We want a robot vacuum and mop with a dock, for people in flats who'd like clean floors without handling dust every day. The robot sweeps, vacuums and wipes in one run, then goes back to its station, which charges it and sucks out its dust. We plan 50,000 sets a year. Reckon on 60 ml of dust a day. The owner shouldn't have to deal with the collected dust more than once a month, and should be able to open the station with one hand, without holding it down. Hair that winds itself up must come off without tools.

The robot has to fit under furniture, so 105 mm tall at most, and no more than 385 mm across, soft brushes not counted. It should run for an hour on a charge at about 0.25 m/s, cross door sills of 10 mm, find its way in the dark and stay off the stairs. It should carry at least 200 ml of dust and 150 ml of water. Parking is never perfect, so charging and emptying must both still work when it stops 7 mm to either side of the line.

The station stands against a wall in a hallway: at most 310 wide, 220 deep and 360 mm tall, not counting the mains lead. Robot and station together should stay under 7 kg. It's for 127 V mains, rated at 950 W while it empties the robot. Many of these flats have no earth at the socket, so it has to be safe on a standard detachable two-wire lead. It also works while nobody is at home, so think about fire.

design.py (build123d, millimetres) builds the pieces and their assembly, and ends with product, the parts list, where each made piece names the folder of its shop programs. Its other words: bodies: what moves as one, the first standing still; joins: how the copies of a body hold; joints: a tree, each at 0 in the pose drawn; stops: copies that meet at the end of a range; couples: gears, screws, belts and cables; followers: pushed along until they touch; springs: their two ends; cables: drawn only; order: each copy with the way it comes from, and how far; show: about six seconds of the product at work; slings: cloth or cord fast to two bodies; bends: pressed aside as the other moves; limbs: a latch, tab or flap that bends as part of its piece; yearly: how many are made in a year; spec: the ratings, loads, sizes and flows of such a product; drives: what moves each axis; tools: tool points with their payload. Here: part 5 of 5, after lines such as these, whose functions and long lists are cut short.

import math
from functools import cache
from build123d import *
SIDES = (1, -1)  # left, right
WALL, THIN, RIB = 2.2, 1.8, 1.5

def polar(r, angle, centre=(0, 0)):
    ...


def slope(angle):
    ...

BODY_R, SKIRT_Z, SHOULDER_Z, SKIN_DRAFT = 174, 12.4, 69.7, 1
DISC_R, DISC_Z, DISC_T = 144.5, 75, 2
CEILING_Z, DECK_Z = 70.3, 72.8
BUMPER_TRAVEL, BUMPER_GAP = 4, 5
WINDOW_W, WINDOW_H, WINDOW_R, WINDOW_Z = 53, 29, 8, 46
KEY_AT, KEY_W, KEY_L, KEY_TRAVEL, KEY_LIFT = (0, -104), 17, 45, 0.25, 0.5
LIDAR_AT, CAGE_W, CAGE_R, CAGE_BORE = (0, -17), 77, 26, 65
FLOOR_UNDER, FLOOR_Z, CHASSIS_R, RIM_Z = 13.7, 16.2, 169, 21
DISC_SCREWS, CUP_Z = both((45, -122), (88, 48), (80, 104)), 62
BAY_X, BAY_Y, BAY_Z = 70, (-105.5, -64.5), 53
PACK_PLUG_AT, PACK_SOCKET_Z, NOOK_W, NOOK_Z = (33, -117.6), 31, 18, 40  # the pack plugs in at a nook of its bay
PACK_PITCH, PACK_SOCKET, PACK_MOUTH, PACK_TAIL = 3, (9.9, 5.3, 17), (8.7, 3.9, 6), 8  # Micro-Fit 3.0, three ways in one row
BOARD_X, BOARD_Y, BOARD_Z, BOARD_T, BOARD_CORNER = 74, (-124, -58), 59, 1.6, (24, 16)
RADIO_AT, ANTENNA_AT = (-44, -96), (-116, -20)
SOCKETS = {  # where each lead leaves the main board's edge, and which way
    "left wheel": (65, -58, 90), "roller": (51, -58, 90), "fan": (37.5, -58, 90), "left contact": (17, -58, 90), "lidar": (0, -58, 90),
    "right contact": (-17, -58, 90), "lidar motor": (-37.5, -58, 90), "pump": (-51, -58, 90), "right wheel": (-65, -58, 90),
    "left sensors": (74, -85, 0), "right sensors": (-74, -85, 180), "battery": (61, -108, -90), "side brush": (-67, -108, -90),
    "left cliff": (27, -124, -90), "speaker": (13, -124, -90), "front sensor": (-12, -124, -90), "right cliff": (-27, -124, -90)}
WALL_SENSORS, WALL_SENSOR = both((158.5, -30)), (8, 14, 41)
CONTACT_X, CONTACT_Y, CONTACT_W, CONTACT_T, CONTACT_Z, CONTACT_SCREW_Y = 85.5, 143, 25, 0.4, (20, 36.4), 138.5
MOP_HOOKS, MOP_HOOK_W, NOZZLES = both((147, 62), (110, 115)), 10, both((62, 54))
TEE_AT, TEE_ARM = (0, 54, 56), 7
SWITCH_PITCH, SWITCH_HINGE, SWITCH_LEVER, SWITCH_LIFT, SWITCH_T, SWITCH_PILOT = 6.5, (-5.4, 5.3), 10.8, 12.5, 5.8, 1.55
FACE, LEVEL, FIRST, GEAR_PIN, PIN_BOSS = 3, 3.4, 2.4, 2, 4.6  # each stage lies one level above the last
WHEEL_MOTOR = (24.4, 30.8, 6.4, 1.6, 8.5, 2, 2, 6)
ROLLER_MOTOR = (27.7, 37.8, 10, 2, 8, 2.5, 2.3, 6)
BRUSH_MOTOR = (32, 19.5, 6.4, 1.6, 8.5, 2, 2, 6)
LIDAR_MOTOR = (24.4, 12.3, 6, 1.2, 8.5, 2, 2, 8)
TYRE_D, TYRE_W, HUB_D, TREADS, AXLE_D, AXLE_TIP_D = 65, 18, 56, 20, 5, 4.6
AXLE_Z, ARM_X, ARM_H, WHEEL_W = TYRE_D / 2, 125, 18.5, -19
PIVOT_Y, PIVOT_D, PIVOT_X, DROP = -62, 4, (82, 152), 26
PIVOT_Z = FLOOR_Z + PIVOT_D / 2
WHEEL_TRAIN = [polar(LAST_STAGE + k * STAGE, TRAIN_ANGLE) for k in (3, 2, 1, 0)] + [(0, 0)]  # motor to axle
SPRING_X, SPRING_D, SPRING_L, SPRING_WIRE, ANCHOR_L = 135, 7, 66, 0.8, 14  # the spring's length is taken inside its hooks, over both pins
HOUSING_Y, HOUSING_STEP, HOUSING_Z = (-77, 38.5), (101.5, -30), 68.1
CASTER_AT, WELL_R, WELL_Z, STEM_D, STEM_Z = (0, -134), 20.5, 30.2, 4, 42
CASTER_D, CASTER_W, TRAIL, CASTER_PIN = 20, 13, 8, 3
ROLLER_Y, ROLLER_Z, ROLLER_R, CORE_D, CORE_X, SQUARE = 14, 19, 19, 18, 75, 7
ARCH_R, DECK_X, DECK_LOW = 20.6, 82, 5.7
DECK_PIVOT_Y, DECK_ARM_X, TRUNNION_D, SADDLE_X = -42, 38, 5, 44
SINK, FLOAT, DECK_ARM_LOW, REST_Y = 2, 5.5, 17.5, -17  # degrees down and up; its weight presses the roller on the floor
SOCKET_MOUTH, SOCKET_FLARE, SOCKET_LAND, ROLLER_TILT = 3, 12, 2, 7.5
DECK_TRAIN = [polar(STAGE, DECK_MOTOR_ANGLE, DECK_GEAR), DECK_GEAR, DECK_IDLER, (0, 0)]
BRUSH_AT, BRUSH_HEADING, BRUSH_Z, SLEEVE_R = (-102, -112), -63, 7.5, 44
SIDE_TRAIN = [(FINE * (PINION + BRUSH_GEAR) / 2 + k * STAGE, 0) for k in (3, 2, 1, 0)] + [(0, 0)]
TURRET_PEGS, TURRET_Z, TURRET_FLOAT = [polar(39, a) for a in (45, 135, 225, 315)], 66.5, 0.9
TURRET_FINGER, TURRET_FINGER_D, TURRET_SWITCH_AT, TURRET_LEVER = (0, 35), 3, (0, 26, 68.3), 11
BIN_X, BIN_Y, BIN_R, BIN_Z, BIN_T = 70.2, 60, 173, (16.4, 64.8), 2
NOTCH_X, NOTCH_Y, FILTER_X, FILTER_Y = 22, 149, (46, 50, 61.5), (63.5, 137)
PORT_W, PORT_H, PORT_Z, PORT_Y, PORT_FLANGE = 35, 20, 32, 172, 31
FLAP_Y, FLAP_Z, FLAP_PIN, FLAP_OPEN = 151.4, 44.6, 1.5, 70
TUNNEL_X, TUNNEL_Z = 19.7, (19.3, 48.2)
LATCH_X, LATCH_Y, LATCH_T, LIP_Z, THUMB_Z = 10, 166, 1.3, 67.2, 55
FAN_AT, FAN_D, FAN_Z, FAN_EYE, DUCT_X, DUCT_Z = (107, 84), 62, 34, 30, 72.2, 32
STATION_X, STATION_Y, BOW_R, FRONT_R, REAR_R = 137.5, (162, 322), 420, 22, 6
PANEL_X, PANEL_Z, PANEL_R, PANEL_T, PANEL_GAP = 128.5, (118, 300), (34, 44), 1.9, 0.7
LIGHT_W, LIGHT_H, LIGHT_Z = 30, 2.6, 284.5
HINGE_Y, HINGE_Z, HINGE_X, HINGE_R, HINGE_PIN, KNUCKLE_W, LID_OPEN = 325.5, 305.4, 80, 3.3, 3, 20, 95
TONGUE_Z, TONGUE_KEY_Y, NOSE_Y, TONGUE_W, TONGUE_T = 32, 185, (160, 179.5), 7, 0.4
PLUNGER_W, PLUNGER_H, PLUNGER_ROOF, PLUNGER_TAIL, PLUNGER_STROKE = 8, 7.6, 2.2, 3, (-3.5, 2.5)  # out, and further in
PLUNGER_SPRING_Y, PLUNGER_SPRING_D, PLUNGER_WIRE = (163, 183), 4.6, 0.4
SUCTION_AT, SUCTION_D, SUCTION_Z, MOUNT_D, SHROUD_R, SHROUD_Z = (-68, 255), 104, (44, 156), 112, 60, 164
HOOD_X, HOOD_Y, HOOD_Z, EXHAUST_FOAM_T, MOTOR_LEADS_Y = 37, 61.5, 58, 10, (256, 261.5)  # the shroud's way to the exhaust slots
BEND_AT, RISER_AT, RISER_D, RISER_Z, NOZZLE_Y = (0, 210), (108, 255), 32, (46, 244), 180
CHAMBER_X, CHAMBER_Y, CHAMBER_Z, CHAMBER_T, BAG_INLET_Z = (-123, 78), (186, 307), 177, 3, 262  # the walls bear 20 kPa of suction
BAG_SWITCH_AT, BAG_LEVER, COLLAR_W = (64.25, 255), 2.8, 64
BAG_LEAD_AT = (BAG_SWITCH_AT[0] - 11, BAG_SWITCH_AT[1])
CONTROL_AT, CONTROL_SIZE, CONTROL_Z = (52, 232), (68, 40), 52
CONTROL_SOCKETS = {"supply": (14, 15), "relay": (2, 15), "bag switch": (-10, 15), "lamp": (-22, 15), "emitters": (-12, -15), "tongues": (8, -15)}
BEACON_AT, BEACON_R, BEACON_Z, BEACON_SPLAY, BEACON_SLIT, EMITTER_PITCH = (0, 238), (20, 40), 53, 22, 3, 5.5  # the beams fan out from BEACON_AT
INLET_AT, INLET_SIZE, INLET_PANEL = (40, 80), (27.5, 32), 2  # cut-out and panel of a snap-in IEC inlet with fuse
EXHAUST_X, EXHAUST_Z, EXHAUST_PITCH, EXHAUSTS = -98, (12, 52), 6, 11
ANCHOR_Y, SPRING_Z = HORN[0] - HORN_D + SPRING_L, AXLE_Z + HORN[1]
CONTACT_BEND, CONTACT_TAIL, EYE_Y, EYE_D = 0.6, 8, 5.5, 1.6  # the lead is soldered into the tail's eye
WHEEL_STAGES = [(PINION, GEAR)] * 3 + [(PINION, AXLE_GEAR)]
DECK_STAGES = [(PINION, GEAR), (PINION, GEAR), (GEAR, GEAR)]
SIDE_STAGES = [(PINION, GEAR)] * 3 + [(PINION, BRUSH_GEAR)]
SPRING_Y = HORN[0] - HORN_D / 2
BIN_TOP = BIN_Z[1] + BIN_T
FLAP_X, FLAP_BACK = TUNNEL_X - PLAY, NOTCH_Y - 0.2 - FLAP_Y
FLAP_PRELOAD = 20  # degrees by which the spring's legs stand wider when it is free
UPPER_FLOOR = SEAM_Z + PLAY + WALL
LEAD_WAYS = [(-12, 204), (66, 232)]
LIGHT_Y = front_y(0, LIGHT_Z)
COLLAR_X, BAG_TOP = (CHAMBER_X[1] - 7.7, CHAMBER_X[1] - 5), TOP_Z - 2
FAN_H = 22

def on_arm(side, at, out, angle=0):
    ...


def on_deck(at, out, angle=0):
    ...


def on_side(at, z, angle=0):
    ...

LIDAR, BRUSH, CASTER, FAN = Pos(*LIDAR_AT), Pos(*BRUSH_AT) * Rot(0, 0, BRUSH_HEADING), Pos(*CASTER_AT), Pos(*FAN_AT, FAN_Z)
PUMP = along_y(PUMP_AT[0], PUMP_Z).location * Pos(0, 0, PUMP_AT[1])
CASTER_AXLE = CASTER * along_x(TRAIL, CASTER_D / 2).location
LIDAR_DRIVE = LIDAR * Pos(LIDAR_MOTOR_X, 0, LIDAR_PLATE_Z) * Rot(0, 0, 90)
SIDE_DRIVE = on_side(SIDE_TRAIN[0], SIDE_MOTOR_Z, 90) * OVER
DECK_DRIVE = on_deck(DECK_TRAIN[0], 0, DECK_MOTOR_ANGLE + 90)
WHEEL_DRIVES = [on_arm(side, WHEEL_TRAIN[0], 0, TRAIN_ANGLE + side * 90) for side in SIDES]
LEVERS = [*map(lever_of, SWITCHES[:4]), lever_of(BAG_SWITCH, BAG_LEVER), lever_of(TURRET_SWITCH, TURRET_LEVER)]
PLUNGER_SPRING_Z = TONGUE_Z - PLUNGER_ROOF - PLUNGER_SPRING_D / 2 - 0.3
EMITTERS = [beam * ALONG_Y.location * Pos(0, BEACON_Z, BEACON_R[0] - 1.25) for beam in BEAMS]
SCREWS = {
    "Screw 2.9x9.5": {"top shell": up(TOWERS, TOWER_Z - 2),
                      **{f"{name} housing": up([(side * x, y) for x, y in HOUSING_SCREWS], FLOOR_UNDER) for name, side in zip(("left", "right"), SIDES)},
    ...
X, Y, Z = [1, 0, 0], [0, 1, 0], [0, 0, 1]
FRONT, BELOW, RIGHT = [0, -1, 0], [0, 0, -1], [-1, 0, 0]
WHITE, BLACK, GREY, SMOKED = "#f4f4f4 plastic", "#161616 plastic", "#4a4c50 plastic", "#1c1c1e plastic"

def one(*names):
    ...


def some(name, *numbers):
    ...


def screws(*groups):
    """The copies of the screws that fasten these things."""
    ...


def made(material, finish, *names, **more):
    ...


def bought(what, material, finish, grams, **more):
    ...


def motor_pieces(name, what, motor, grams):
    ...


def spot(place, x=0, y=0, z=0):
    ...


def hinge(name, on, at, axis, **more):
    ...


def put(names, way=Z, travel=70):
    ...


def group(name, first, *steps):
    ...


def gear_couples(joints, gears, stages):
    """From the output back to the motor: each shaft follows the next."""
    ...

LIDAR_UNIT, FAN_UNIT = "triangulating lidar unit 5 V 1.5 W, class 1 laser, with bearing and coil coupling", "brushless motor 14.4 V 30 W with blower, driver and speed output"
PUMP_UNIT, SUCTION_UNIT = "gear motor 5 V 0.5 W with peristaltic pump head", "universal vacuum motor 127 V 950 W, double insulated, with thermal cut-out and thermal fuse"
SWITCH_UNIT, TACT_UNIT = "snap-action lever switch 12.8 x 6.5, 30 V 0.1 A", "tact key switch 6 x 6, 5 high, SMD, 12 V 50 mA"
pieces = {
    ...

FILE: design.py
    **made("acetal (POM)", "#ece8dc plastic", "Cluster gear", "Deck gear", "Axle gear", "Roller gear", "Caster fork"),
    **made("PA6", "#d8d2bc plastic", "Motor pinion", "Roller pinion", "Final gear", "Idler gear", "Brush gear"),
    **made("PA6", BLACK, "Caster roller", "Deck gear case", "Deck gear cover"),
    **made("TPE", "black rubber", "Tyre", "Side brush", "Port seal", "Inlet flap", "Filter lid seal", "Bellows"),
    **made("rubber EPDM", "black rubber", "Bumper strip", "Guard lip", "Upper mount", "Lower mount"),
    **made("rubber NR", "#d9622b rubber", "Roller blade"),
    **made("silicone", "grey rubber", "Fill plug", "Cleaning plug"),
    **made("foam", "black foam", "Fan gasket", "Duct gasket", "Inlet gasket", "Lid gasket", "Port gasket", "Pipe gasket", "Filter seal", "Filter sponge", "Motor filter", "Exhaust filter"),
    **made("felt", "#3a3d44 felt", "Mop cloth", "Felt ring"),
    **made("cold-heading steel C10C", "zinc steel", "Axle", "Caster stem"),
    **made("spring steel", "steel", "Wheel spring", "Contact spring"),
    **made("stainless spring steel 301", "stainless steel", "Bumper spring", flexible=True),
    **made("brass C260", "nickel", "Robot contact"),
    **made("phosphor bronze", "nickel", "Station contact"),
    **made("FR4", "green", "Main board", "Control board"),
    **motor_pieces("Wheel motor", "brushed DC motor 370, 12 V 5 W, 6200 rpm, with Hall encoder and knurled shaft 2 x 6", WHEEL_MOTOR, 54),
    **motor_pieces("Roller motor", "brushed DC motor 385, 12 V 7 W, 9500 rpm, with knurled shaft 2.3 x 6", ROLLER_MOTOR, 74),
    **motor_pieces("Brush motor", "brushed DC motor 500, 12 V 1 W, 8000 rpm, with knurled shaft 2 x 6", BRUSH_MOTOR, 43),
    **motor_pieces("Lidar motor", "brushed DC motor 300, 6 V 0.3 W, 5000 rpm, with knurled shaft 2 x 8", LIDAR_MOTOR, 20),
    "Lidar base": bought(LIDAR_UNIT, "ABS", BLACK, 85), "Lidar head": bought(LIDAR_UNIT, "ABS", BLACK, 75),  # 180 g with its motor
    "Lidar pulley": bought("pulley 6 for a round belt, bore 2", "acetal (POM)", BLACK, 0.2),
    "Lidar belt": bought("round drive belt 1.5 mm, endless, 200 long", "rubber", "black rubber", 0.4),
    "Fan": bought(FAN_UNIT, "PBT-GF30", BLACK, 145), "Fan impeller": bought(FAN_UNIT, "PBT-GF30", GREY, 25),
    "Pump": bought(PUMP_UNIT, "ABS", WHITE, 34), "Pump rotor": bought(PUMP_UNIT, "acetal (POM)", GREY, 2),
    "Suction motor": bought(SUCTION_UNIT, "steel", "zinc steel", 980), "Suction rotor": bought(SUCTION_UNIT, "steel", "aluminium", 70),
    "Microswitch": bought(SWITCH_UNIT, "pbt", BLACK, 0.5), "Microswitch lever": bought(SWITCH_UNIT, "stainless steel 301", "stainless steel", 0.1),
    "Key switch": bought(TACT_UNIT, "pbt", BLACK, 0.2), "Key switch button": bought(TACT_UNIT, "pbt", BLACK, 0.05),
    "Battery": bought("lithium-ion battery pack 14.4 V 5200 mAh, 4S2P 18650, with protection board and thermistor", "PVC", "#1f5fd0 plastic", 395),
    "Cliff sensor": bought("infrared cliff sensor module 3.3 V", "PC", BLACK, 2),
    "Wall sensor": bought("infrared wall and dock sensor module 3.3 V", "PC", BLACK, 5),
    "Front sensor": bought("infrared obstacle and docking sensor module 3.3 V", "PC", BLACK, 9),
    "Dock sensor": bought("infrared docking sensor module 3.3 V, 38 kHz", "PC", BLACK, 1.5),
    "Pack socket": bought("Molex Micro-Fit 3.0 connector 43640-0300, 3 ways, 8.5 A a pin, panel half with snap-in ears", "PA6", BLACK, 1),
    "Pack plug": bought("Molex Micro-Fit 3.0 connector 43645-0300, 3 ways, 8.5 A a pin, cable half with latch", "PA6", BLACK, 0.5),
    "Lead plug": bought("JST PH wire-to-wire connector pair, 2 ways", "PA6", WHITE, 0.6),
    "Speaker": bought("mylar voice speaker 28 mm, 8 ohm 0.5 W", "steel", "zinc steel", 5.5),
    "Antenna": bought("self-adhesive foil antenna 2.4 GHz, 36 x 12, with U.FL lead", "PET", BLACK, 0.3),
    "Tank valve": bought("silicone check valve with socket 5 and barb 3", "silicone", "grey rubber", 1.5),
    "Duckbill valve": bought("silicone duckbill valve 2.7 x 5.8, opens at 1.5 kPa", "silicone", "grey rubber", 0.05),
    "Hose tee": bought("barbed tee for hose of 2 mm bore", "PP", WHITE, 0.1),  # it hangs in its three hoses
    "Wire seal": bought("silicone single-wire seal 4 x 1.2 x 3", "silicone", "grey rubber", 0.05),
    "Keeper bush": bought("nylon shoulder washer 2.5 x 5 x 3, flange 12, countersunk for a 2.2 screw", "PA6", WHITE, 0.14),
    "Magnet": {"bought": "MAGNET 6x3"},
    "Pleated filter": bought("pleated filter cartridge H11, 68 x 42 x 11.5", "paper", "white paper", 12),
    "Dust bag": bought("nonwoven dust bag 2 l with self-closing collar and pull ring", "fabric", "white fabric", 28),
    "Bristle strip": bought("nylon bristle strip 150 x 13", "PA6", BLACK, 2.5),
    "Tuft": bought("nylon bristle tuft 3.4 x 56", "PA6", BLACK, 0.5),
    "Flap spring": bought(f"torsion spring 0.35 x 2.5, stainless, 11 coils, legs {FLAP_PRELOAD} deg wider than fitted", "stainless steel 304", "stainless steel", 0.1, flexible=True),
    "Axle bush": bought("sintered bronze bush 5 x 9 x 5", "sintered bronze", "bronze", 1.45),
    "Roller bearing inner": {"bought": "BEARING 684"}, "Roller bearing outer": {"bought": "BEARING 684"},
    "Power supply": bought("open frame power supply 100-240 V to 24 V, 1.25 A, 30 W, class II, with input fuse", "FR4", "#b98a3c plastic", 70),
    "Motor relay": bought("power relay T90 with flanges and 6.3 mm tabs, 250 V 30 A, coil 24 V 0.9 W", "pbt", BLACK, 36),
    "Mains inlet": bought("IEC appliance inlet C18, two pins, 10 A, with fuse, snap-in, 2 mm panel", "PA6", BLACK, 16),
    "Status lamp": {"bought": "LED 3", "finish": "blue"}, "Infrared emitter": {"bought": "LED 5", "finish": "clear"},
    "Foot": {"bought": "FOOT 12x1.5"},
    **{name: {"bought": f"ISO2338 {size}"} for name, size in (("Arm gear pin", "2x20"), ("Side gear pin", "2x16"), ("Deck gear pin", "2x14"), ("Spring pin", "3x20"), ("Anchor pin", "3x14"), ("Pivot pin", "4x70"), ("Flap pin", "1.5x43"))},
    **{name: bought(f"stainless steel pin {d} x {length} with one end knurled", "stainless steel 304", "stainless steel", round(d * d * length / 162, 1))
       for name, d, length in (("Caster pin", CASTER_PIN, 18), ("Roller pin", 4, 12), ("Hinge pin", HINGE_PIN, 2 * KNUCKLE_W))},
    **{size: {"bought": size.replace("Screw M", "ISO7045 M").replace("Screw", "TAPPING")} for size in SCREWS if size.startswith("Screw")},
    "Sunk screw 2.2x6.5": bought("countersunk thread-forming screw ISO 7050 2.2 x 6.5", "steel", "zinc steel", 0.17, threads=[{"male": True, "d": 2.2, "pitch": -0.8, "from": [0, 0, -0.8], "to": [0, 0, -6.5]}]),
    "Sunk screw 2.2x9.5": bought("countersunk thread-forming screw ISO 7050 2.2 x 9.5", "steel", "zinc steel", 0.25, threads=[{"male": True, "d": 2.2, "pitch": -0.8, "from": [0, 0, -0.8], "to": [0, 0, -9.5]}]),
}

bodies = {
    "station": ["Lower housing-1"],
    "robot": [*one("Chassis", "Top shell", "Top disc", "Bumper spring", "Battery cover", "Battery", "Pack socket", "Pack plug", "Main board", "Mop plate", "Mop cloth", "Front sensor", "Speaker", "Antenna",
                   "Left wheel housing", "Right wheel housing", "Side gear case", "Side gear cover", "Brush motor", "Lidar base", "Lidar motor", "Lidar belt", "Fan duct", "Fan gasket", "Duct gasket",
                   "Fan", "Pump", "Tank valve", "Hose tee", "Inlet frame", "Inlet gasket", "Bellows"),
              *(copy for name in ("Robot contact", "Dock sensor", "Key switch", "Wall sensor", "Pivot pin", "Anchor pin", "Wheel spring", "Keeper bush") for copy in some(name, 1, 2)),
              *some("Cliff sensor", 1, 2, 3, 4), *some("Microswitch", 1, 2, 3, 4, 6), *some("Side gear pin", 1, 2, 3),
              *screws("top shell", "left housing", "right housing", "disc", "board", "battery cover", "front sensor", "leaf", "contacts", "pump", "fan duct", "fan", "side case", "side cover",
                      "lidar", "side motor", "lidar motor", "sensors", "switches", "turret switch", "keepers")],
    "turret": [*one("Lidar cage", "Lidar cap"), *some("Keeper bush", 3, 4, 5, 6), *screws("turret")], "turret switch": ["Microswitch lever-6"],
    "bumper": [*one("Bumper", "Bumper strip", "Front window", "Bumper retainer"), *some("Side lens", 1, 2), *screws("retainer")],
    "key": ["Key-1", *some("Key switch button", 1, 2)],
    "caster": one("Caster fork", "Caster pin", "Caster stem"), "caster roller": ["Caster roller-1"],
    "deck": [*one("Brush deck", "Brush guard", "Guard lip", "Deck gear case", "Deck gear cover", "Roller motor", "Roller bearing outer", "Bearing cap"), *some("Deck gear pin", 1, 2),
             *screws("deck case", "deck cover", "roller motor")],
    "roller": [*one("Roller gear", "Roller core", "Roller drive end", "Roller idle end", "Roller pin", "Roller bearing inner"),
               *(copy for name in ("Roller blade", "Bristle strip", "Felt ring") for copy in some(name, 1, 2))],
    "roller idler": ["Idler gear-1"], "roller gear": ["Deck gear-1"], "roller motor": one("Roller motor rotor", "Roller pinion"),
    "side brush": [*one("Brush gear", "Side brush"), *some("Tuft", 1, 2)],
    **{f"side gear {k}": [f"Cluster gear-{4 + k}"] for k in (1, 2, 3)}, "side motor": ["Brush motor rotor-1", "Motor pinion-3"],
    "lidar": ["Lidar head-1"], "lidar motor": one("Lidar motor rotor", "Lidar pulley"),
    "fan": ["Fan impeller-1"], "pump": ["Pump rotor-1"],
    "bin": one("Bin", "Bin top", "Filter lid", "Filter lid seal", "Fill plug", "Duckbill valve", "Inlet flap", "Bin port", "Flap spring", "Flap pin", "Filter sponge", "Pleated filter", "Filter seal"),
    "flap": ["Port flap-1"], "lid": ["Lid-1", *some("Magnet", 1, 2)], "bag": ["Dust bag-1"], "bag switch": ["Microswitch lever-5"], "suction": ["Suction rotor-1"],
}

joints = [
    {"name": "travel", "type": "turn-slide", "on": "station", "moves": "robot", "at": [0, 0, 0], "axis": FRONT, "about": Z, "range": {"slide": [0, 400], "turn": [-180, 180]},
     "comes_out": True, "after": {"travel.slide": 200}},
    {"name": "bumper", "type": "slide", "on": "robot", "moves": "bumper", "at": [0, -BODY_R, WINDOW_Z], "axis": Y, "range": [0, BUMPER_TRAVEL]},
    {"name": "turret", "type": "slide", "on": "robot", "moves": "turret", "at": [*LIDAR_AT, DECK_Z], "axis": Y, "range": [0, TURRET_FLOAT]},
    hinge("turret switch", "robot", spot(LEVERS[5]), Z, range=[TURRET_LEVER - SWITCH_LIFT, TURRET_LEVER - 0.5]),
    {"name": "key", "type": "slide", "on": "robot", "moves": "key", "at": [*KEY_AT, DISC_Z], "axis": BELOW, "range": [-KEY_LIFT, KEY_TRAVEL],
     "holds_by": ["Key switch-1", "Key switch button-1"]},  # the key only lies on the two buttons, and rocks to press one of them
    hinge("caster", "robot", (*CASTER_AT, WELL_Z), Z), hinge("caster roller", "caster", spot(CASTER_AXLE), X),
    hinge("deck", "robot", (0, DECK_PIVOT_Y, ROLLER_Z), X, range=[-SINK, FLOAT], holds_by="load", lifted=True),  # the roller carries it on the floor
    *(hinge(name, "deck", spot(on_deck(at, FIRST)), X) for name, at in zip(("roller motor", "roller gear", "roller idler", "roller"), DECK_TRAIN)),
    *(hinge(name, "robot", spot(on_side(at, FLOOR_Z + 4)), Z) for name, at in zip(("side motor", "side gear 1", "side gear 2", "side gear 3", "side brush"), SIDE_TRAIN)),
    hinge("lidar", "robot", (*LIDAR_AT, CUP_Z), Z), hinge("lidar motor", "robot", spot(LIDAR_DRIVE), Z),
    hinge("fan", "robot", spot(FAN, z=FAN_H), Z), hinge("pump", "robot", spot(PUMP), Y),
    {"name": "bin", "type": "slide", "on": "robot", "moves": "bin", "at": [0, NOTCH_Y, PORT_Z], "axis": Y, "range": [0, 120], "comes_out": True, "after": {"travel.slide": 200, "latch": 5}},
    hinge("flap", "bin", (0, FLAP_Y, FLAP_Z), X, range=[0, FLAP_OPEN], holds_by="load"),
    hinge("lid", "station", (0, HINGE_Y, HINGE_Z), RIGHT, range=[0, LID_OPEN]),
    {"name": "bag", "type": "slide", "on": "station", "moves": "bag", "at": [sum(COLLAR_X) / 2, RISER_AT[1], BAG_INLET_Z], "axis": Z, "range": [0, 130], "comes_out": True, "after": {"lid": LID_OPEN},
     "holds_by": "hand"},
    hinge("bag switch", "station", spot(LEVERS[4]), BELOW, range=[BAG_LEVER - SWITCH_LIFT, 2]),
    hinge("suction", "station", (*SUCTION_AT, SUCTION_Z[1] - 20), Z),
]
couples = [
    *gear_couples(("roller motor", "roller gear", "roller idler", "roller"), ("Roller pinion-1", "Deck gear-1", "Idler gear-1", "Roller gear-1"), DECK_STAGES),
    *gear_couples(("side motor", "side gear 1", "side gear 2", "side gear 3", "side brush"), ("Motor pinion-3", *some("Cluster gear", 5, 6, 7), "Brush gear-1"), SIDE_STAGES),
    {"follows": "lidar motor", "drive": "lidar", "between": ["Lidar pulley-1", "Lidar head-1"], "belt": "Lidar belt-1"},
]
drives = [
    {"joint": "roller", "by": one("Roller motor", "Roller motor rotor"), "rated": 0.048, "peak": 0.3, "speed": 6900},
    {"joint": "side brush", "by": one("Brush motor", "Brush motor rotor"), "rated": 0.035, "peak": 0.15, "speed": 960},
    {"joint": "lidar", "by": one("Lidar motor", "Lidar motor rotor"), "rated": 0.005, "peak": 0.025, "speed": 1800},
    {"joint": "fan", "by": one("Fan", "Fan impeller"), "rated": 0.014, "peak": 0.03, "speed": 96000},
    {"joint": "pump", "by": one("Pump", "Pump rotor"), "rated": 0.02, "peak": 0.06, "speed": 360},
    {"joint": "suction", "by": one("Suction motor", "Suction rotor"), "rated": 0.18, "peak": 0.5, "speed": 180000},
]
stops = [
    {"joint": "bumper", "at": 0, "between": ["Bumper retainer-1", "Chassis-1"]}, {"joint": "bumper", "at": BUMPER_TRAVEL, "between": ["Bumper retainer-1", "Chassis-1"]},
    *({"joint": "turret", "at": at, "between": ["Keeper bush-3", "Top shell-1"]} for at in (0, TURRET_FLOAT)),
    {"joint": "deck", "at": -SINK, "between": ["Brush deck-1", "Chassis-1"]}, {"joint": "deck", "at": FLOAT, "between": ["Brush deck-1", "Top shell-1"]},
    {"joint": "lid", "at": 0, "between": ["Lid-1", "Bag chamber-1"]}, {"joint": "lid", "at": LID_OPEN, "between": ["Lid-1", "Upper housing-1"]}, {"joint": "bag", "at": 0, "between": ["Dust bag-1", "Bag chamber-1"]},
]
springs = [{"copy": "Flap spring-1", "from": ["bin", [1.8, FLAP_Y + 9, TUNNEL_Z[1]]], "to": ["flap", [-1.8, FLAP_Y + FLAP_BACK + RIB, FLAP_Z - 12]]}]
followers = [{"joint": "bag switch", "between": ["Microswitch lever-5", "Dust bag-1"], "toward": -1},
             {"joint": "turret switch", "between": ["Microswitch lever-6", "Lidar cage-1"], "toward": -1}]
wheel_steps, contact_steps = [], []
joins = [
    ["Lidar cap-1", "Lidar cage-1", "weld"], ["Lidar pulley-1", "Lidar motor rotor-1", "press"],
    *([copy, "Bumper-1", "glue"] for copy in ("Bumper strip-1", "Front window-1", *some("Side lens", 1, 2))),
    ["Tank valve-1", "Chassis-1", "press"], ["Speaker-1", "Chassis-1", "glue"], ["Antenna-1", "Right wheel housing-1", "glue"], ["Mop plate-1", "Chassis-1", "snap"],
    ["Mop cloth-1", "Mop plate-1", "glue"],  # hook tape on the plate
    *([copy, "Main board-1", "solder"] for copy in some("Key switch", 1, 2)),
    ["Caster pin-1", "Caster fork-1", "press"], ["Caster stem-1", "Caster fork-1", "press"],
    ["Brush guard-1", "Brush deck-1", "snap"], ["Guard lip-1", "Brush guard-1", "glue"], ["Roller pinion-1", "Roller motor rotor-1", "press"], ["Roller bearing outer-1", "Bearing cap-1", "press"],
    *([copy, "Roller core-1", "glue"] for copy in (*some("Roller blade", 1, 2), *some("Bristle strip", 1, 2), *one("Roller drive end", "Roller idle end"))),
    ["Felt ring-1", "Roller drive end-1", "glue"], ["Felt ring-2", "Roller idle end-1", "glue"], ["Roller pin-1", "Roller idle end-1", "press"], ["Roller bearing inner-1", "Roller pin-1", "press"],
    ["Motor pinion-3", "Brush motor rotor-1", "press"], ["Side brush-1", "Brush gear-1", "snap"], *([copy, "Side brush-1", "press"] for copy in some("Tuft", 1, 2)),
    ["Bellows-1", "Brush deck-1", "glue"], ["Bellows-1", "Inlet frame-1", "glue"], ["Inlet gasket-1", "Inlet frame-1", "glue"],
    ["Pack socket-1", "Chassis-1", "snap"], ["Pack plug-1", "Pack socket-1", "snap"], *([copy, "Upper housing-1", "press"] for copy in some("Lead plug", 1, 2)),
    ["Fan gasket-1", "Fan duct-1", "glue"], ["Duct gasket-1", "Fan duct-1", "glue"],
    ["Bin top-1", "Bin-1", "weld"], ["Bin port-1", "Bin-1", "weld"], ["Fill plug-1", "Bin top-1", "press"], ["Inlet flap-1", "Bin-1", "glue"], ["Duckbill valve-1", "Bin-1", "press"],
    ["Filter lid seal-1", "Filter lid-1", "overmould"], ["Filter lid seal-1", "Bin top-1", "press"], ["Filter seal-1", "Pleated filter-1", "glue"],
    *([copy, "Lower housing-1", "glue"] for copy in some("Foot", 1, 2, 3, 4)), ["Mains inlet-1", "Lower housing-1", "snap"],
    ["Front panel-1", "Upper housing-1", "glue"], ["Light guide-1", "Front panel-1", "glue"], ["Status lamp-1", "Light guide-1", "glue"],
    ["Port seal-1", "Floor duct-1", "glue"], ["Riser-1", "Floor duct-1", "glue"], ["Elbow-1", "Bag chamber-1", "glue"], ["Beacon holder-1", "Floor duct-1", "glue"],
    *([copy, "Beacon holder-1", "glue"] for copy in some("Infrared emitter", 1, 2, 3)),
    ["Duct cover-1", "Floor duct-1", "weld"], ["Cleaning plug-1", "Duct cover-1", "press"], ["Port gasket-1", "Port seal-1", "glue"], ["Pipe gasket-1", "Elbow-1", "glue"],
    *([copy, "Bag chamber-1", "glue"] for copy in ("Lid gasket-1", "Pipe gasket-2", *some("Magnet", 3, 4))), *([copy, "Lid-1", "glue"] for copy in some("Magnet", 1, 2)),
    *([copy, "Bag chamber-1", "press"] for copy in ("Wire seal-1", *some("Hinge pin", 1, 2))),
]

for n, (name, side) in enumerate(zip(("left", "right"), SIDES), 1):
    case, cover, housing = one(*(f"{name.title()} {part}" for part in ("arm case", "arm cover", "wheel housing")))
    can, rotor, small, final, large, axle, hub, tyre = (f"{part}-{n}" for part in ("Wheel motor", "Wheel motor rotor", "Motor pinion", "Final gear", "Axle gear", "Axle", "Wheel hub", "Tyre"))
    clusters, bushes, pins = some("Cluster gear", 2 * n - 1, 2 * n), some("Axle bush", 2 * n - 1, 2 * n), [*some("Arm gear pin", 3 * n - 2, 3 * n - 1, 3 * n), f"Spring pin-{n}"]
    shafts = [f"{name} {part}" for part in ("motor", "gear 1", "gear 2", "gear 3", "wheel")]
    arm, outward, inward = f"{name} arm", [side, 0, 0], [-side, 0, 0]
    bodies[arm] = [case, cover, can, *bushes, *pins, *screws(f"{name} motor", f"{name} cover")]
    bodies.update(zip(shafts, ([rotor, small], clusters[:1], clusters[1:], [final], [large, axle, hub, tyre])))
    clear = {"after": {"side brush": 90}} if side < 0 else {}
    joints += [hinge(arm, "robot", (side * (ARM_X + ARM_H / 2), PIVOT_Y, PIVOT_Z), RIGHT, range=[0, DROP], lifted=True, **clear),
               *(hinge(shaft, arm, spot(on_arm(side, at, FIRST)), X) for shaft, at in zip(shafts, WHEEL_TRAIN))]
    couples += gear_couples(shafts, (small, *clusters, final, large), WHEEL_STAGES)
    drives.append({"joint": shafts[-1], "by": [can, rotor], "rated": 0.35, "peak": 0.9, "speed": 530})
    stops += [{"joint": arm, "at": 0, "between": [case, housing]}, {"joint": arm, "at": DROP, "between": [case, "Chassis-1"]}]
    springs.append({"copy": f"Wheel spring-{n}", "from": [arm, [side * SPRING_X, SPRING_Y, SPRING_Z]], "to": ["robot", [side * SPRING_X, SPRING_Y + SPRING_L, SPRING_Z]]})
    joins += [*([copy, case, "press"] for copy in bushes), [small, rotor, "press"], [axle, large, "press"], [axle, hub, "press"], [tyre, hub, "overmould"]]
    for number, lever, presser in ((n, f"{name} lift switch", case), (n + 2, f"{name} bumper switch", "Bumper-1")):
        bodies[lever] = [f"Microswitch lever-{number}"]
        joints.append(hinge(lever, "robot", spot(LEVERS[number - 1]), BELOW, range=[0, 12]))
        followers.append({"joint": lever, "between": [*bodies[lever], presser], "toward": -1})
    contact, tongue, plunger = f"{name} contact", f"Station contact-{n}", f"Contact plunger-{n}"
    bodies[contact] = [plunger, tongue]
    joints.append({"name": contact, "type": "slide", "on": "station", "moves": contact, "at": [side * CONTACT_X, sum(NOSE_Y) / 2, PLUNGER_SPRING_Z], "axis": Y, "range": list(PLUNGER_STROKE)})
    joins.append([plunger, tongue, "overmould"])
    stops += [{"joint": contact, "at": at, "between": [plunger, wall]} for at, wall in zip(PLUNGER_STROKE, one("Smoked front", "Lower housing"))]
    springs.append({"copy": f"Contact spring-{n}", "from": [contact, [side * CONTACT_X, PLUNGER_SPRING_Y[0], PLUNGER_SPRING_Z]], "to": ["station", [side * CONTACT_X, PLUNGER_SPRING_Y[1], PLUNGER_SPRING_Z]]})
    followers.append({"joint": contact, "between": [tongue, f"Robot contact-{n}"], "toward": -1})
    contact_steps.append(group(contact, [plunger], {"put": [tongue], "from": Z, "travel": 20}, put(f"Contact spring-{n}", Y, 30)))
    wheel_steps += [
        group(f"{name} wheel", hub, put(tyre, outward, 25)),
        group(arm, case, put(bushes[0], inward), put(bushes[1], outward), put([can, rotor], inward), put(screws(f"{name} motor"), outward), put(small, outward), put(pins, outward),
              *(put(gear, outward) for gear in (*clusters, final, large, axle)), put(cover, outward), put(screws(f"{name} cover"), outward),
              put(f"@{name} wheel", inward), put(f"Pivot pin-{n}", outward, 80)),
        put(f"@{arm}"), put(housing), put(screws(f"{name} housing"), BELOW), put(f"Wheel spring-{n}"), put(f"Anchor pin-{n}")]

station_steps = [
    {"put": ["Lower housing-1"]}, put(some("Foot", 1, 2, 3, 4), BELOW, 10), put("Power supply-1", Z, 170), put("Motor relay-1", Z, 170), put(screws("supply", "relay"), Z, 170), put("Mains inlet-1", Y),
    group("beacon", "Beacon holder-1", put(some("Infrared emitter", 1, 2, 3), BELOW)),
    group("floor duct", "Floor duct-1", put("Duct cover-1", BELOW), put("@beacon")),
    put("@floor duct", Z, 170), put(screws("floor duct"), Z, 170), put("Control board-1", Z, 170), put(screws("control board"), Z, 170),
    *contact_steps, group("front", "Smoked front-1", put("@left contact", Y), put("@right contact", Y)), put("@front", FRONT), put(screws("smoked front"), Z, 170),
    put("Port seal-1", FRONT), put("Port gasket-1", FRONT), put("Cleaning plug-1", BELOW, 30),
    put("Exhaust filter-1", Z, 170), put("Lower mount-1", Z, 170), put(one("Suction motor", "Suction rotor"), Z, 170), put("Upper mount-1"), put("Motor shroud-1", Z, 170), put(screws("shroud"), Z, 170),
    put("Riser-1", Z, 170), put("Upper housing-1", Z, 100), put(screws("upper housing"), Z, 150),
    group("panel", "Front panel-1", put("Light guide-1", Y), put("Status lamp-1", Y)), put("@panel", FRONT), put(some("Lead plug", 1, 2), Z, 150),
    group("chamber", "Bag chamber-1", put("Elbow-1", X), put("Pipe gasket-1", BELOW), put("Pipe gasket-2", RIGHT, 20), put("Wire seal-1", BELOW),
          put(["Microswitch-5", "Microswitch lever-5"], Z, 140), put(screws("bag switch"), Z, 140), put("Lid gasket-1"), put(some("Magnet", 3, 4))), put("@chamber", Z, 160),
    put(screws("chamber"), Z, 140), put("Motor filter-1", Z, 140), put("Dust bag-1", Z, 140),
    group("lid", "Lid-1", put(some("Magnet", 1, 2), BELOW)), put("@lid"), put("Hinge pin-1", X), put("Hinge pin-2", RIGHT),
]
robot_steps = [
    put([*some("Cliff sensor", 1, 2, 3, 4), *some("Wall sensor", 1, 2), "Speaker-1", "Tank valve-1", *some("Robot contact", 1, 2), "Bumper spring-1", "Pack socket-1"]),
    put(some("Dock sensor", 1, 2)), put(screws("contacts", "leaf", "sensors")),
    *(put([f"Microswitch-{k}", f"Microswitch lever-{k}"]) for k in (1, 2, 3, 4)), put(screws("switches")), put("Front sensor-1"), put(screws("front sensor")),
    group("caster", "Caster fork-1", put("Caster roller-1", BELOW), put("Caster pin-1", X)), put("@caster", BELOW), put("Caster stem-1"),
    *wheel_steps, put("Antenna-1"),
    group("side motor", "Side gear cover-1", put(one("Brush motor", "Brush motor rotor")), put(screws("side motor"), BELOW), put("Motor pinion-3", BELOW)),
    group("side gearbox", "Side gear case-1", put(some("Side gear pin", 1, 2, 3)), *(put(gear) for gear in ("Brush gear-1", *some("Cluster gear", 7, 6, 5))), put("@side motor"), put(screws("side cover"))),
    put("@side gearbox"), put(screws("side case"), BELOW),
    group("roller", "Roller core-1", put([*some("Roller blade", 1, 2), *some("Bristle strip", 1, 2)], X, 160), put("Roller drive end-1", X), put("Roller idle end-1", RIGHT), put("Felt ring-1", X),
          put("Felt ring-2", RIGHT), put("Roller pin-1", RIGHT), put(one("Roller bearing inner", "Roller bearing outer"), RIGHT), put("Bearing cap-1", RIGHT)),
    group("deck gearbox", "Deck gear case-1", put(one("Roller motor", "Roller motor rotor"), RIGHT), put(screws("roller motor"), X), put("Roller pinion-1", X), put(some("Deck gear pin", 1, 2), X),
          *(put(gear, X) for gear in ("Deck gear-1", "Idler gear-1", "Roller gear-1", "Deck gear cover-1")), put(screws("deck cover"), X)),
    group("deck", "Brush deck-1", put("Bellows-1", Y), put("Inlet frame-1", Y), put("Inlet gasket-1", Y), put("@deck gearbox", X), put(screws("deck case"), X)), put("@deck"),
    group("fan", "Fan duct-1", put("Duct gasket-1", RIGHT), put("Fan gasket-1"), put(one("Fan", "Fan impeller")), put(screws("fan"))), put("@fan"), put(screws("fan duct"), BELOW),
    put(one("Pump", "Pump rotor")), put(screws("pump")), put("Hose tee-1"),
    group("board", "Main board-1", *(put([f"Key switch-{k}", f"Key switch button-{k}"]) for k in (1, 2))), put("@board"), put(screws("board")), put("Key-1"),
    group("lidar", one("Lidar base", "Lidar head"), put(one("Lidar motor", "Lidar motor rotor"), BELOW), put(screws("lidar motor")), put("Lidar pulley-1"),
          {"put": ["Lidar belt-1"], "in_place": "wound"}),  # the endless belt is stretched over head and pulley
    group("top", "Top shell-1", put("Top disc-1"), put(screws("disc"), BELOW), put("Lidar cage-1"), put("Lidar cap-1"), put(some("Keeper bush", 3, 4, 5, 6), BELOW), put(screws("turret"), BELOW),
          put(["Microswitch-6", "Microswitch lever-6"], BELOW), put(screws("turret switch"), BELOW), put("@lidar", BELOW), put(screws("lidar"), BELOW)),
    put("@top", Z, 90), put(screws("top shell"), BELOW),
    group("bumper", "Bumper-1", put("Front window-1", Y, 200), put("Side lens-1", RIGHT), put("Side lens-2", X), put("Bumper strip-1", FRONT)), put("@bumper", FRONT, 200),
    put("Bumper retainer-1", BELOW), put(screws("retainer"), BELOW), put(some("Keeper bush", 1, 2), BELOW), put(screws("keepers"), BELOW),
    put("Battery-1", BELOW), put("Pack plug-1", BELOW), put("Battery cover-1", BELOW), put(screws("battery cover"), BELOW),
    # the roller goes into the closed robot as its owner puts it in: square end first, and then swung up
    {"put": ["@roller"], "turn": {"at": [DECK_X + SOCKET_LAND / 2, ROLLER_Y, ROLLER_Z], "axis": FRONT, "angle": ROLLER_TILT}, "path": [[-6, 0, -0.8], [0, 0, -50]]},
    group("guard", "Brush guard-1", put("Guard lip-1")), put("@guard", BELOW),
    group("side brush", "Side brush-1", *(put(f"Tuft-{k + 1}", [*polar(1, BRUSH_HEADING + 180 * k), 0]) for k in (0, 1))), put("@side brush", BELOW),
    group("flap", "Flap pin-1", put("Flap spring-1", X), put("Port flap-1", X)),
    group("port", "Bin port-1", put("@flap", FRONT)),
    group("filter", "Pleated filter-1", put("Filter seal-1", X)), group("filter lid", "Filter lid-1", put("Filter lid seal-1", BELOW, 15)),
    group("bin", "Bin-1", put("Inlet flap-1", Y, 10), put("Duckbill valve-1", Y, 15), put("@port", Y), put("Bin top-1"), put("@filter"), put("Filter sponge-1"), put("@filter lid"), put("Fill plug-1")),
    put("@bin", Y, 130),
    group("mop", "Mop plate-1", put("Mop cloth-1", BELOW)), put("@mop", BELOW),
]

def lead(d, colour, *corners, on="robot", end=None):
    """A cable that runs straight from corner to corner, with round bends. end: body, place and way in, where a free loop follows."""
    points = [Vector(corner) for corner in corners]
    ways = [(b - a).normalized() for a, b in zip(points, points[1:])]
    through = [(on, points[0], ways[0])]
    for corner, before, after in zip(points[1:], ways, ways[1:]):
        radius, half = 3.5 * d, before.get_angle(after) / 2
        reach = radius * slope(half)
        crown = corner + (after - before).normalized() * (math.hypot(radius, reach) - radius)
        through += [(on, corner - before * reach, before), *[(on, crown, (before + after).normalized())] * (half > 20), (on, corner + after * reach, after)]
    through += [(on, points[-1], ways[-1]), *([end] if end else [])]
    return {"d": d, "finish": f"{colour} rubber", "through": [[body, [round(v, 2) for v in at], [round(v, 3) for v in way]] for body, at, way in through]}


def from_socket(name, run, aside=0):
    x, y, heading = SOCKETS[name]
    return [(*polar(reach, heading, (x + aside, y)), PLUG_Z) for reach in (-2.5, run)]


def from_control(name, rise, aside=0):
    x, y = (a + b for a, b in zip(CONTROL_AT, CONTROL_SOCKETS[name]))
    return (x + aside, y, CONTROL_Z + BOARD_T), (x + aside, y, CONTROL_Z + rise)


def on_the(side, *corners):
    return [(side * x, y, z) for x, y, z in corners]


PLUG_Z = BOARD_Z + BOARD_T + 2.4
LIVE, NEUTRAL = ((INLET_AT[0] + side * 7, 287.4, INLET_AT[1] + 2.7) for side in SIDES)  # the inlet's tabs
TONGUE_EYE, NOZZLE_Z, LEAD_PLUG_Z = TONGUE_KEY_Y + EYE_Y, FLOOR_Z + 6, UPPER_FLOOR + 4
PACK_CORES = ((1.8, "red", -PACK_PITCH), (1, "yellow", 0), (1.8, "black", PACK_PITCH))  # plus 18 AWG, thermistor 26 AWG and minus 18 AWG, one to a pin

# Robot rails: VBAT 14.4 V from the pack (J1), through a 6.3 A fuse and the main switch, a MOSFET that the front key turns on and the STM32 holds; off, the pack gives some 10 uA.
#   The pack gives 4.3 A, and 6.6 A with both wheels stalled: J1, the pigtail's plug and the pair in the nook are Micro-Fit 3.0, 8.5 A a pin, on 18 AWG cores.
#   +5V 2 A from the TPS5430 converter, which VBAT or the dock feeds through a diode each; +3V3 2 A from the AP63203. A MOSFET each cuts lidar and sensors off in standby.
#   Wheel motors 0.55 A, 1.7 A stalled: one DRV8871 bridge each on VBAT; Hall encoder and lift switch go to the STM32 by the same six-way plug.
#   Roller motor 0.6 A and side brush 0.1 A on VBAT, pump 0.1 A and lidar motor 0.08 A on +5V: one low-side MOSFET with a flyback diode each, two cores;
#   a shunt each tells the STM32 when the roller or the side brush jams.
#   Fan 2.1 A on VBAT: its own driver takes PWM and gives its speed, four cores. Lidar 0.3 A on +5V: serial line to the navigation computer, four cores.
#   Cliff, wall, front and dock sensors, bumper and turret switches: +3V3, inputs of the STM32. Speaker: PAM8302 on +5V.
#   Dock contacts 24 V 1 A: the MAX1873 charges the pack by itself, ahead of the main switch. Either key stops all drives. The wheels hold their place on the dock.
# Station rails: mains 127 V through the inlet's 10 A fuse; 24 V 1.25 A from the supply; +5V 0.1 A from the control board's AP63205 converter.
#   Suction motor 7.5 A: live through the relay, 1 mm2 cores, sleeved and tied; the ATtiny switches its coil only while the bag switch is pressed.
#   Tongues 24 V: MOSFET and shunt. Emitters and status lamp: +5V through resistors. The station is double insulated.
cables = [
    # the board's pigtail ends in the nook's roof, and the pack's own lead is plugged into it from below
    *(lead(d, colour, *from_socket("battery", 22, aside), *((PACK_PLUG_AT[0] + aside, PACK_PLUG_AT[1], z) for z in (54, PACK_SOCKET_Z + PACK_SOCKET[2]))) for d, colour, aside in PACK_CORES),
    *(lead(d, colour, *((PACK_PLUG_AT[0] + aside, y, z) for y, z in ((BAY_Y[0] + 0.6, NOOK_Z - 2), (BAY_Y[0] + 0.6, 16), (PACK_PLUG_AT[1], 16), (PACK_PLUG_AT[1], PACK_SOCKET_Z - PACK_TAIL))))
      for d, colour, aside in PACK_CORES),
    # the loops of the next three let the top shell lift
    lead(1, "black", *from_socket("lidar", 4.5, 3), (3, -53.5, 30), (14, -49, 30), (14, -49, 51), (36, -5, 52), (24, 38, 64), (5, 38, 65.4), (5, 31, 65.4)),  # turret switch
    lead(1.2, "black", *from_socket("lidar", 4.5), (0, -53.5, 27), (-10, -53.5, 27), (-10, -53.5, 57.5), (-4, -48, 57.5)),
    lead(1.4, "black", *from_socket("lidar motor", 6), (-52, -54, 27), (-53, -38, 27), (-52, -36, 46), (-52, -25.8, 46)),
    lead(1.6, "black", *from_socket("roller", 7), (37, -50, 54), (30, -32, 52), end=("deck", spot(DECK_DRIVE, -ROLLER_MOTOR[4], 0, -ROLLER_MOTOR[1] - 2.5), X)),
    lead(2, "grey", *from_socket("fan", 7), (52, -49, 67.5), (72, 30, 67.5), (79, 66, 60.5), (92, 78.4, 60.5)),  # round the post that closes the deck's saddle
    *(lead(1, colour, *from_socket("pump", 8, aside), *((x + aside, y, z) for x, y, z in ((-72, -32, 66), (-79, 30, 66), (-80, 70, 52))), (-92, 110 - aside, 38), (-108 - aside, 110 - aside, 31), (-108 - aside, 100, 31))
      for colour, aside in (("red", -1), ("black", 1))),
    lead(1.4, "black", *from_socket("side brush", 8), (-58, -128, 63), spot(SIDE_DRIVE, BRUSH_MOTOR[4], 0, -BRUSH_MOTOR[1] - 2.5)),
    lead(1.2, "white", *from_socket("speaker", 8), (38, -136, 40), (62, -137, 30), (62, -137, FLOOR_Z + 3)),
    lead(1.4, "black", *from_socket("front sensor", 8), (-12, -142, 50), (-12, -152, 50)),
    lead(1.1, "grey", (*RADIO_AT, PLUG_Z + 1.5), (-66, -80, 69.3), (-100, -50, 69.3), (*ANTENNA_AT, HOUSING_Z + 0.9)),
    lead(3.5, "white", (-48, 49.5, 32.5), (-48, 49.5, 58), (-102, 60, 62), (-102, 60, 48)),  # tank to pump
    lead(3.5, "white", (-114, 60, 48), (-114, 60, 61), (-96, 41, 61), (-30, 30, 60), (0, 30, TEE_AT[2]), (0, TEE_AT[1] - TEE_ARM, TEE_AT[2])),  # pump to tee
    *(lead(3.5, "white", (math.copysign(TEE_ARM, x), y, TEE_AT[2]), (x * 0.6, y, TEE_AT[2]), (x, y, 46), (x, y, NOZZLE_Z)) for x, y in NOZZLES),  # equal ways to both nozzles
]
for name, side, drive in zip(("left", "right"), SIDES, WHEEL_DRIVES):
    cables += [
        lead(1.8, "grey", *from_socket(f"{name} wheel", 8), *on_the(side, (66, -46, 23), (86, -46, 23), (89, -36, 26), (89.5, -36.5, 34)), end=(f"{name} arm", spot(drive, 0, 10.5, -WHEEL_MOTOR[1] - 3.9), FRONT)),
        lead(1, "grey", *from_socket(f"{name} wheel", 8, -4 * side), *on_the(side, (62, -43.5, 20), (82, -43, 20), (100, -42, 20), (104, -38.5, 22.1), (110, -38.5, 22.1), (110, -43.9, 22.1))),  # lift switch
        lead(1.4, "black", *from_socket(f"{name} sensors", 5), *on_the(side, (96, -70, 65.5), (155, -63.5, 65.5), (158, -48, 62), (158.5, -34, 62), (*WALL_SENSORS[0], 57.2))),  # wall sensor
        lead(1.2, "black", *from_socket(f"{name} sensors", 4), *on_the(side, (96, -82, 52), (108, -88, 40), (108, -88, 28.2))),  # cliff sensor
        lead(1, "black", *from_socket(f"{name} sensors", 4), *on_the(side, (98, -81, 56), (118, -94, 36), (119, -94.7, 26.9), (123.4, -98.2, 26.9))),  # bumper switch
        lead(1.2, "black", *from_socket(f"{name} cliff", 8), *on_the(side, (33, -146, 48), (37, -148.5, 36), (37, -148.5, 28.2))),
        lead(1.4, "red" if side < 0 else "black", *from_socket(f"{name} contact", 5),
             *on_the(side, (18, -51, 49), (28, 10, 50.5), (75, 40, 60), (76, 90, 59), (79, 124, 56), (CONTACT_X, CONTACT_SCREW_Y - EYE_Y, 46), (CONTACT_X, CONTACT_SCREW_Y - EYE_Y, CONTACT_Z[1]))),
        lead(1.2, "grey", *from_socket(f"{name} contact", 5, 3 * side), *on_the(side, (21, -51, 47), (30, 10, 49.5), (76.5, 39, 58), (77, 90, 56.5), (82, 122, 53), (89, 132, 53), (89, CONTACT_SCREW_Y + 2.8, 53))),  # dock sensor
    ]
cables += [lead(*row, on="station") for row in (
    (2.2, "brown", LIVE, (47, 274, 83), (85.5, 272, 72), (85.5, 281.4, 56), (85.5, 281.4, 40)),  # live to the relay
    (2.2, "brown", (85.5, 299.4, 40), (85.5, 299.4, 62), (56, 299, 52), (30, 270, 50), (2, 256, 44), (2, MOTOR_LEADS_Y[0], 10.7), (-20, MOTOR_LEADS_Y[0], 10.7), (-22, 256, 30), (-22, 256, 58)),  # relay to the motor
    (2.2, "blue", NEUTRAL, (33, 274, 83), (2, 262, 56), (2, MOTOR_LEADS_Y[1], 10.7), (-21, MOTOR_LEADS_Y[1], 10.7), (-26, 260, 30), (-26, 260, 58)),  # neutral to the motor
    (1.6, "brown", LIVE, (47, 278, 83), (20, 278, 60), (3, 286, 40), (3, 286, 23)),  # live and neutral to the supply
    (1.6, "blue", NEUTRAL, (33, 279, 83), (14, 286, 62), (3, 294, 40), (3, 294, 23)),
    (2, "black", *from_control("supply", 18), (72, 270, 62), (73, 290, 42), (73, 290, 23)),
    (1.6, "grey", *from_control("relay", 48), (90, 281.4, 100), (97.5, 281.4, 80), (97.5, 281.4, 40)),
    # these two are plugged together in the open upper housing; the switch's loop lets the chamber stand beside it
    (1.2, "black", *from_control("bag switch", 40), (*LEAD_WAYS[1], 150), (*LEAD_WAYS[1], LEAD_PLUG_Z), (92, 232, LEAD_PLUG_Z), (92, 224, LEAD_PLUG_Z)),
    (1.2, "black", (92, 208, LEAD_PLUG_Z), (92, 198, LEAD_PLUG_Z), (92, 198, 290), (84, 212, 290), (84, 240, LEAD_PLUG_Z), (BAG_LEAD_AT[0], 246, 172.5), (*BAG_LEAD_AT, 172.5), (*BAG_LEAD_AT, 184.9), (59.3, 255, 184.9)),
    (1.2, "grey", *from_control("lamp", 30), (6, 214, 140), (*LEAD_WAYS[0], 154), (*LEAD_WAYS[0], LEAD_PLUG_Z), (-12, 178, LEAD_PLUG_Z), (2, 178, LEAD_PLUG_Z)),
    (1.2, "grey", (18, 178, LEAD_PLUG_Z), (28, 178, LEAD_PLUG_Z), (26, 179, 200), (8, 181, LIGHT_Z - 14), (0, 182.5, LIGHT_Z), (0, LIGHT_Y + PANEL_T + 12.35, LIGHT_Z)),
    *((1, "black", *from_control("emitters", 14, k * EMITTER_PITCH), (12, 230, 62 + 2 * k), spot(at, z=-11), spot(at, z=-4)) for k, at in enumerate(EMITTERS, -1)),
    (1.4, "black", *from_control("tongues", 18), (72, 198, 62), (CONTACT_X, TONGUE_EYE, 50), (CONTACT_X, TONGUE_EYE, TONGUE_Z)),
    (1.4, "red", *from_control("tongues", 18), (-20, 202, 66), (-56, 191, 60), (-CONTACT_X, TONGUE_EYE, 50), (-CONTACT_X, TONGUE_EYE, TONGUE_Z)))]

ROLL = 360 / (math.pi * TYRE_D)  # degrees of a wheel for each mm
HALF_TRACK = ARM_X + WHEEL_W + TYRE_W / 2


def driving(ahead, turn, seconds):
    """The robot after so many mm ahead, degrees to the left and seconds of cleaning."""
    arc = math.radians(turn) * HALF_TRACK
    return {"travel.slide": ahead, "travel.turn": turn, "left wheel": round((ahead - arc) * ROLL), "right wheel": round((ahead + arc) * ROLL),
            "caster roller": round(ahead * ROLL * TYRE_D / CASTER_D), "lidar": 240 * seconds, "side brush": 180 * seconds, "roller": 360 * seconds, "fan": 360 * seconds, "pump": 90 * seconds}


product = {
    "name": "Robot vacuum and mop with self-emptying station",
    "yearly": 50000,
    "pieces": pieces, "bodies": bodies, "joins": joins, "joints": joints, "couples": couples, "drives": drives, "stops": stops, "springs": springs, "followers": followers, "cables": cables,
    "limbs": [{"name": "latch", "of": "Bin top-1", "box": [[-LATCH_X - 0.5, NOTCH_Y + 1, THUMB_Z - 3], [LATCH_X + 0.5, BIN_R + 2, LIP_Z + 2]], "at": [0, NOTCH_Y + 1, BIN_TOP - LATCH_T / 2], "axis": RIGHT,
               "range": [0, 5]}],
    "bends": [["Bumper spring-1", "Bumper-1"]], "slings": [["Bellows-1", "robot", "deck"]],
    "order": [*station_steps, group("robot", "Chassis-1", *robot_steps), put("@robot", FRONT, 100)],
    "show": [{"move": driving(260, 0, 2), "seconds": 2}, {"move": driving(260, 70, 3), "seconds": 1}, {"move": driving(260, 0, 4), "seconds": 1}, {"move": driving(0, 0, 6), "seconds": 1.6},
             {"move": {"suction": 720, "flap": 60}, "seconds": 0.6}, {"move": {"flap": 0, "lid": 90}, "seconds": 1}, {"move": {"lid": 0}, "seconds": 0.8}],
    "tools": [{"on": "Bin-1", "at": [0, 110, 40], "payload_kg": 0.35}],
    "spec": {"grams": 6300,
             "volts": 127, "watts": 950,
             "flows": [{"of": "air", "in": [0, ROLLER_Y + 16, DECK_LOW], "out": [*FAN_AT, DUCT_Z - 3]},  # from the roller through the bin to the fan
                       {"of": "air", "in": [0, NOZZLE_Y + 4, PORT_Z], "out": [EXHAUST_X, STATION_Y[1] - 4, sum(EXHAUST_Z) / 2]}]},  # from the port through the bag and the suction motor
}
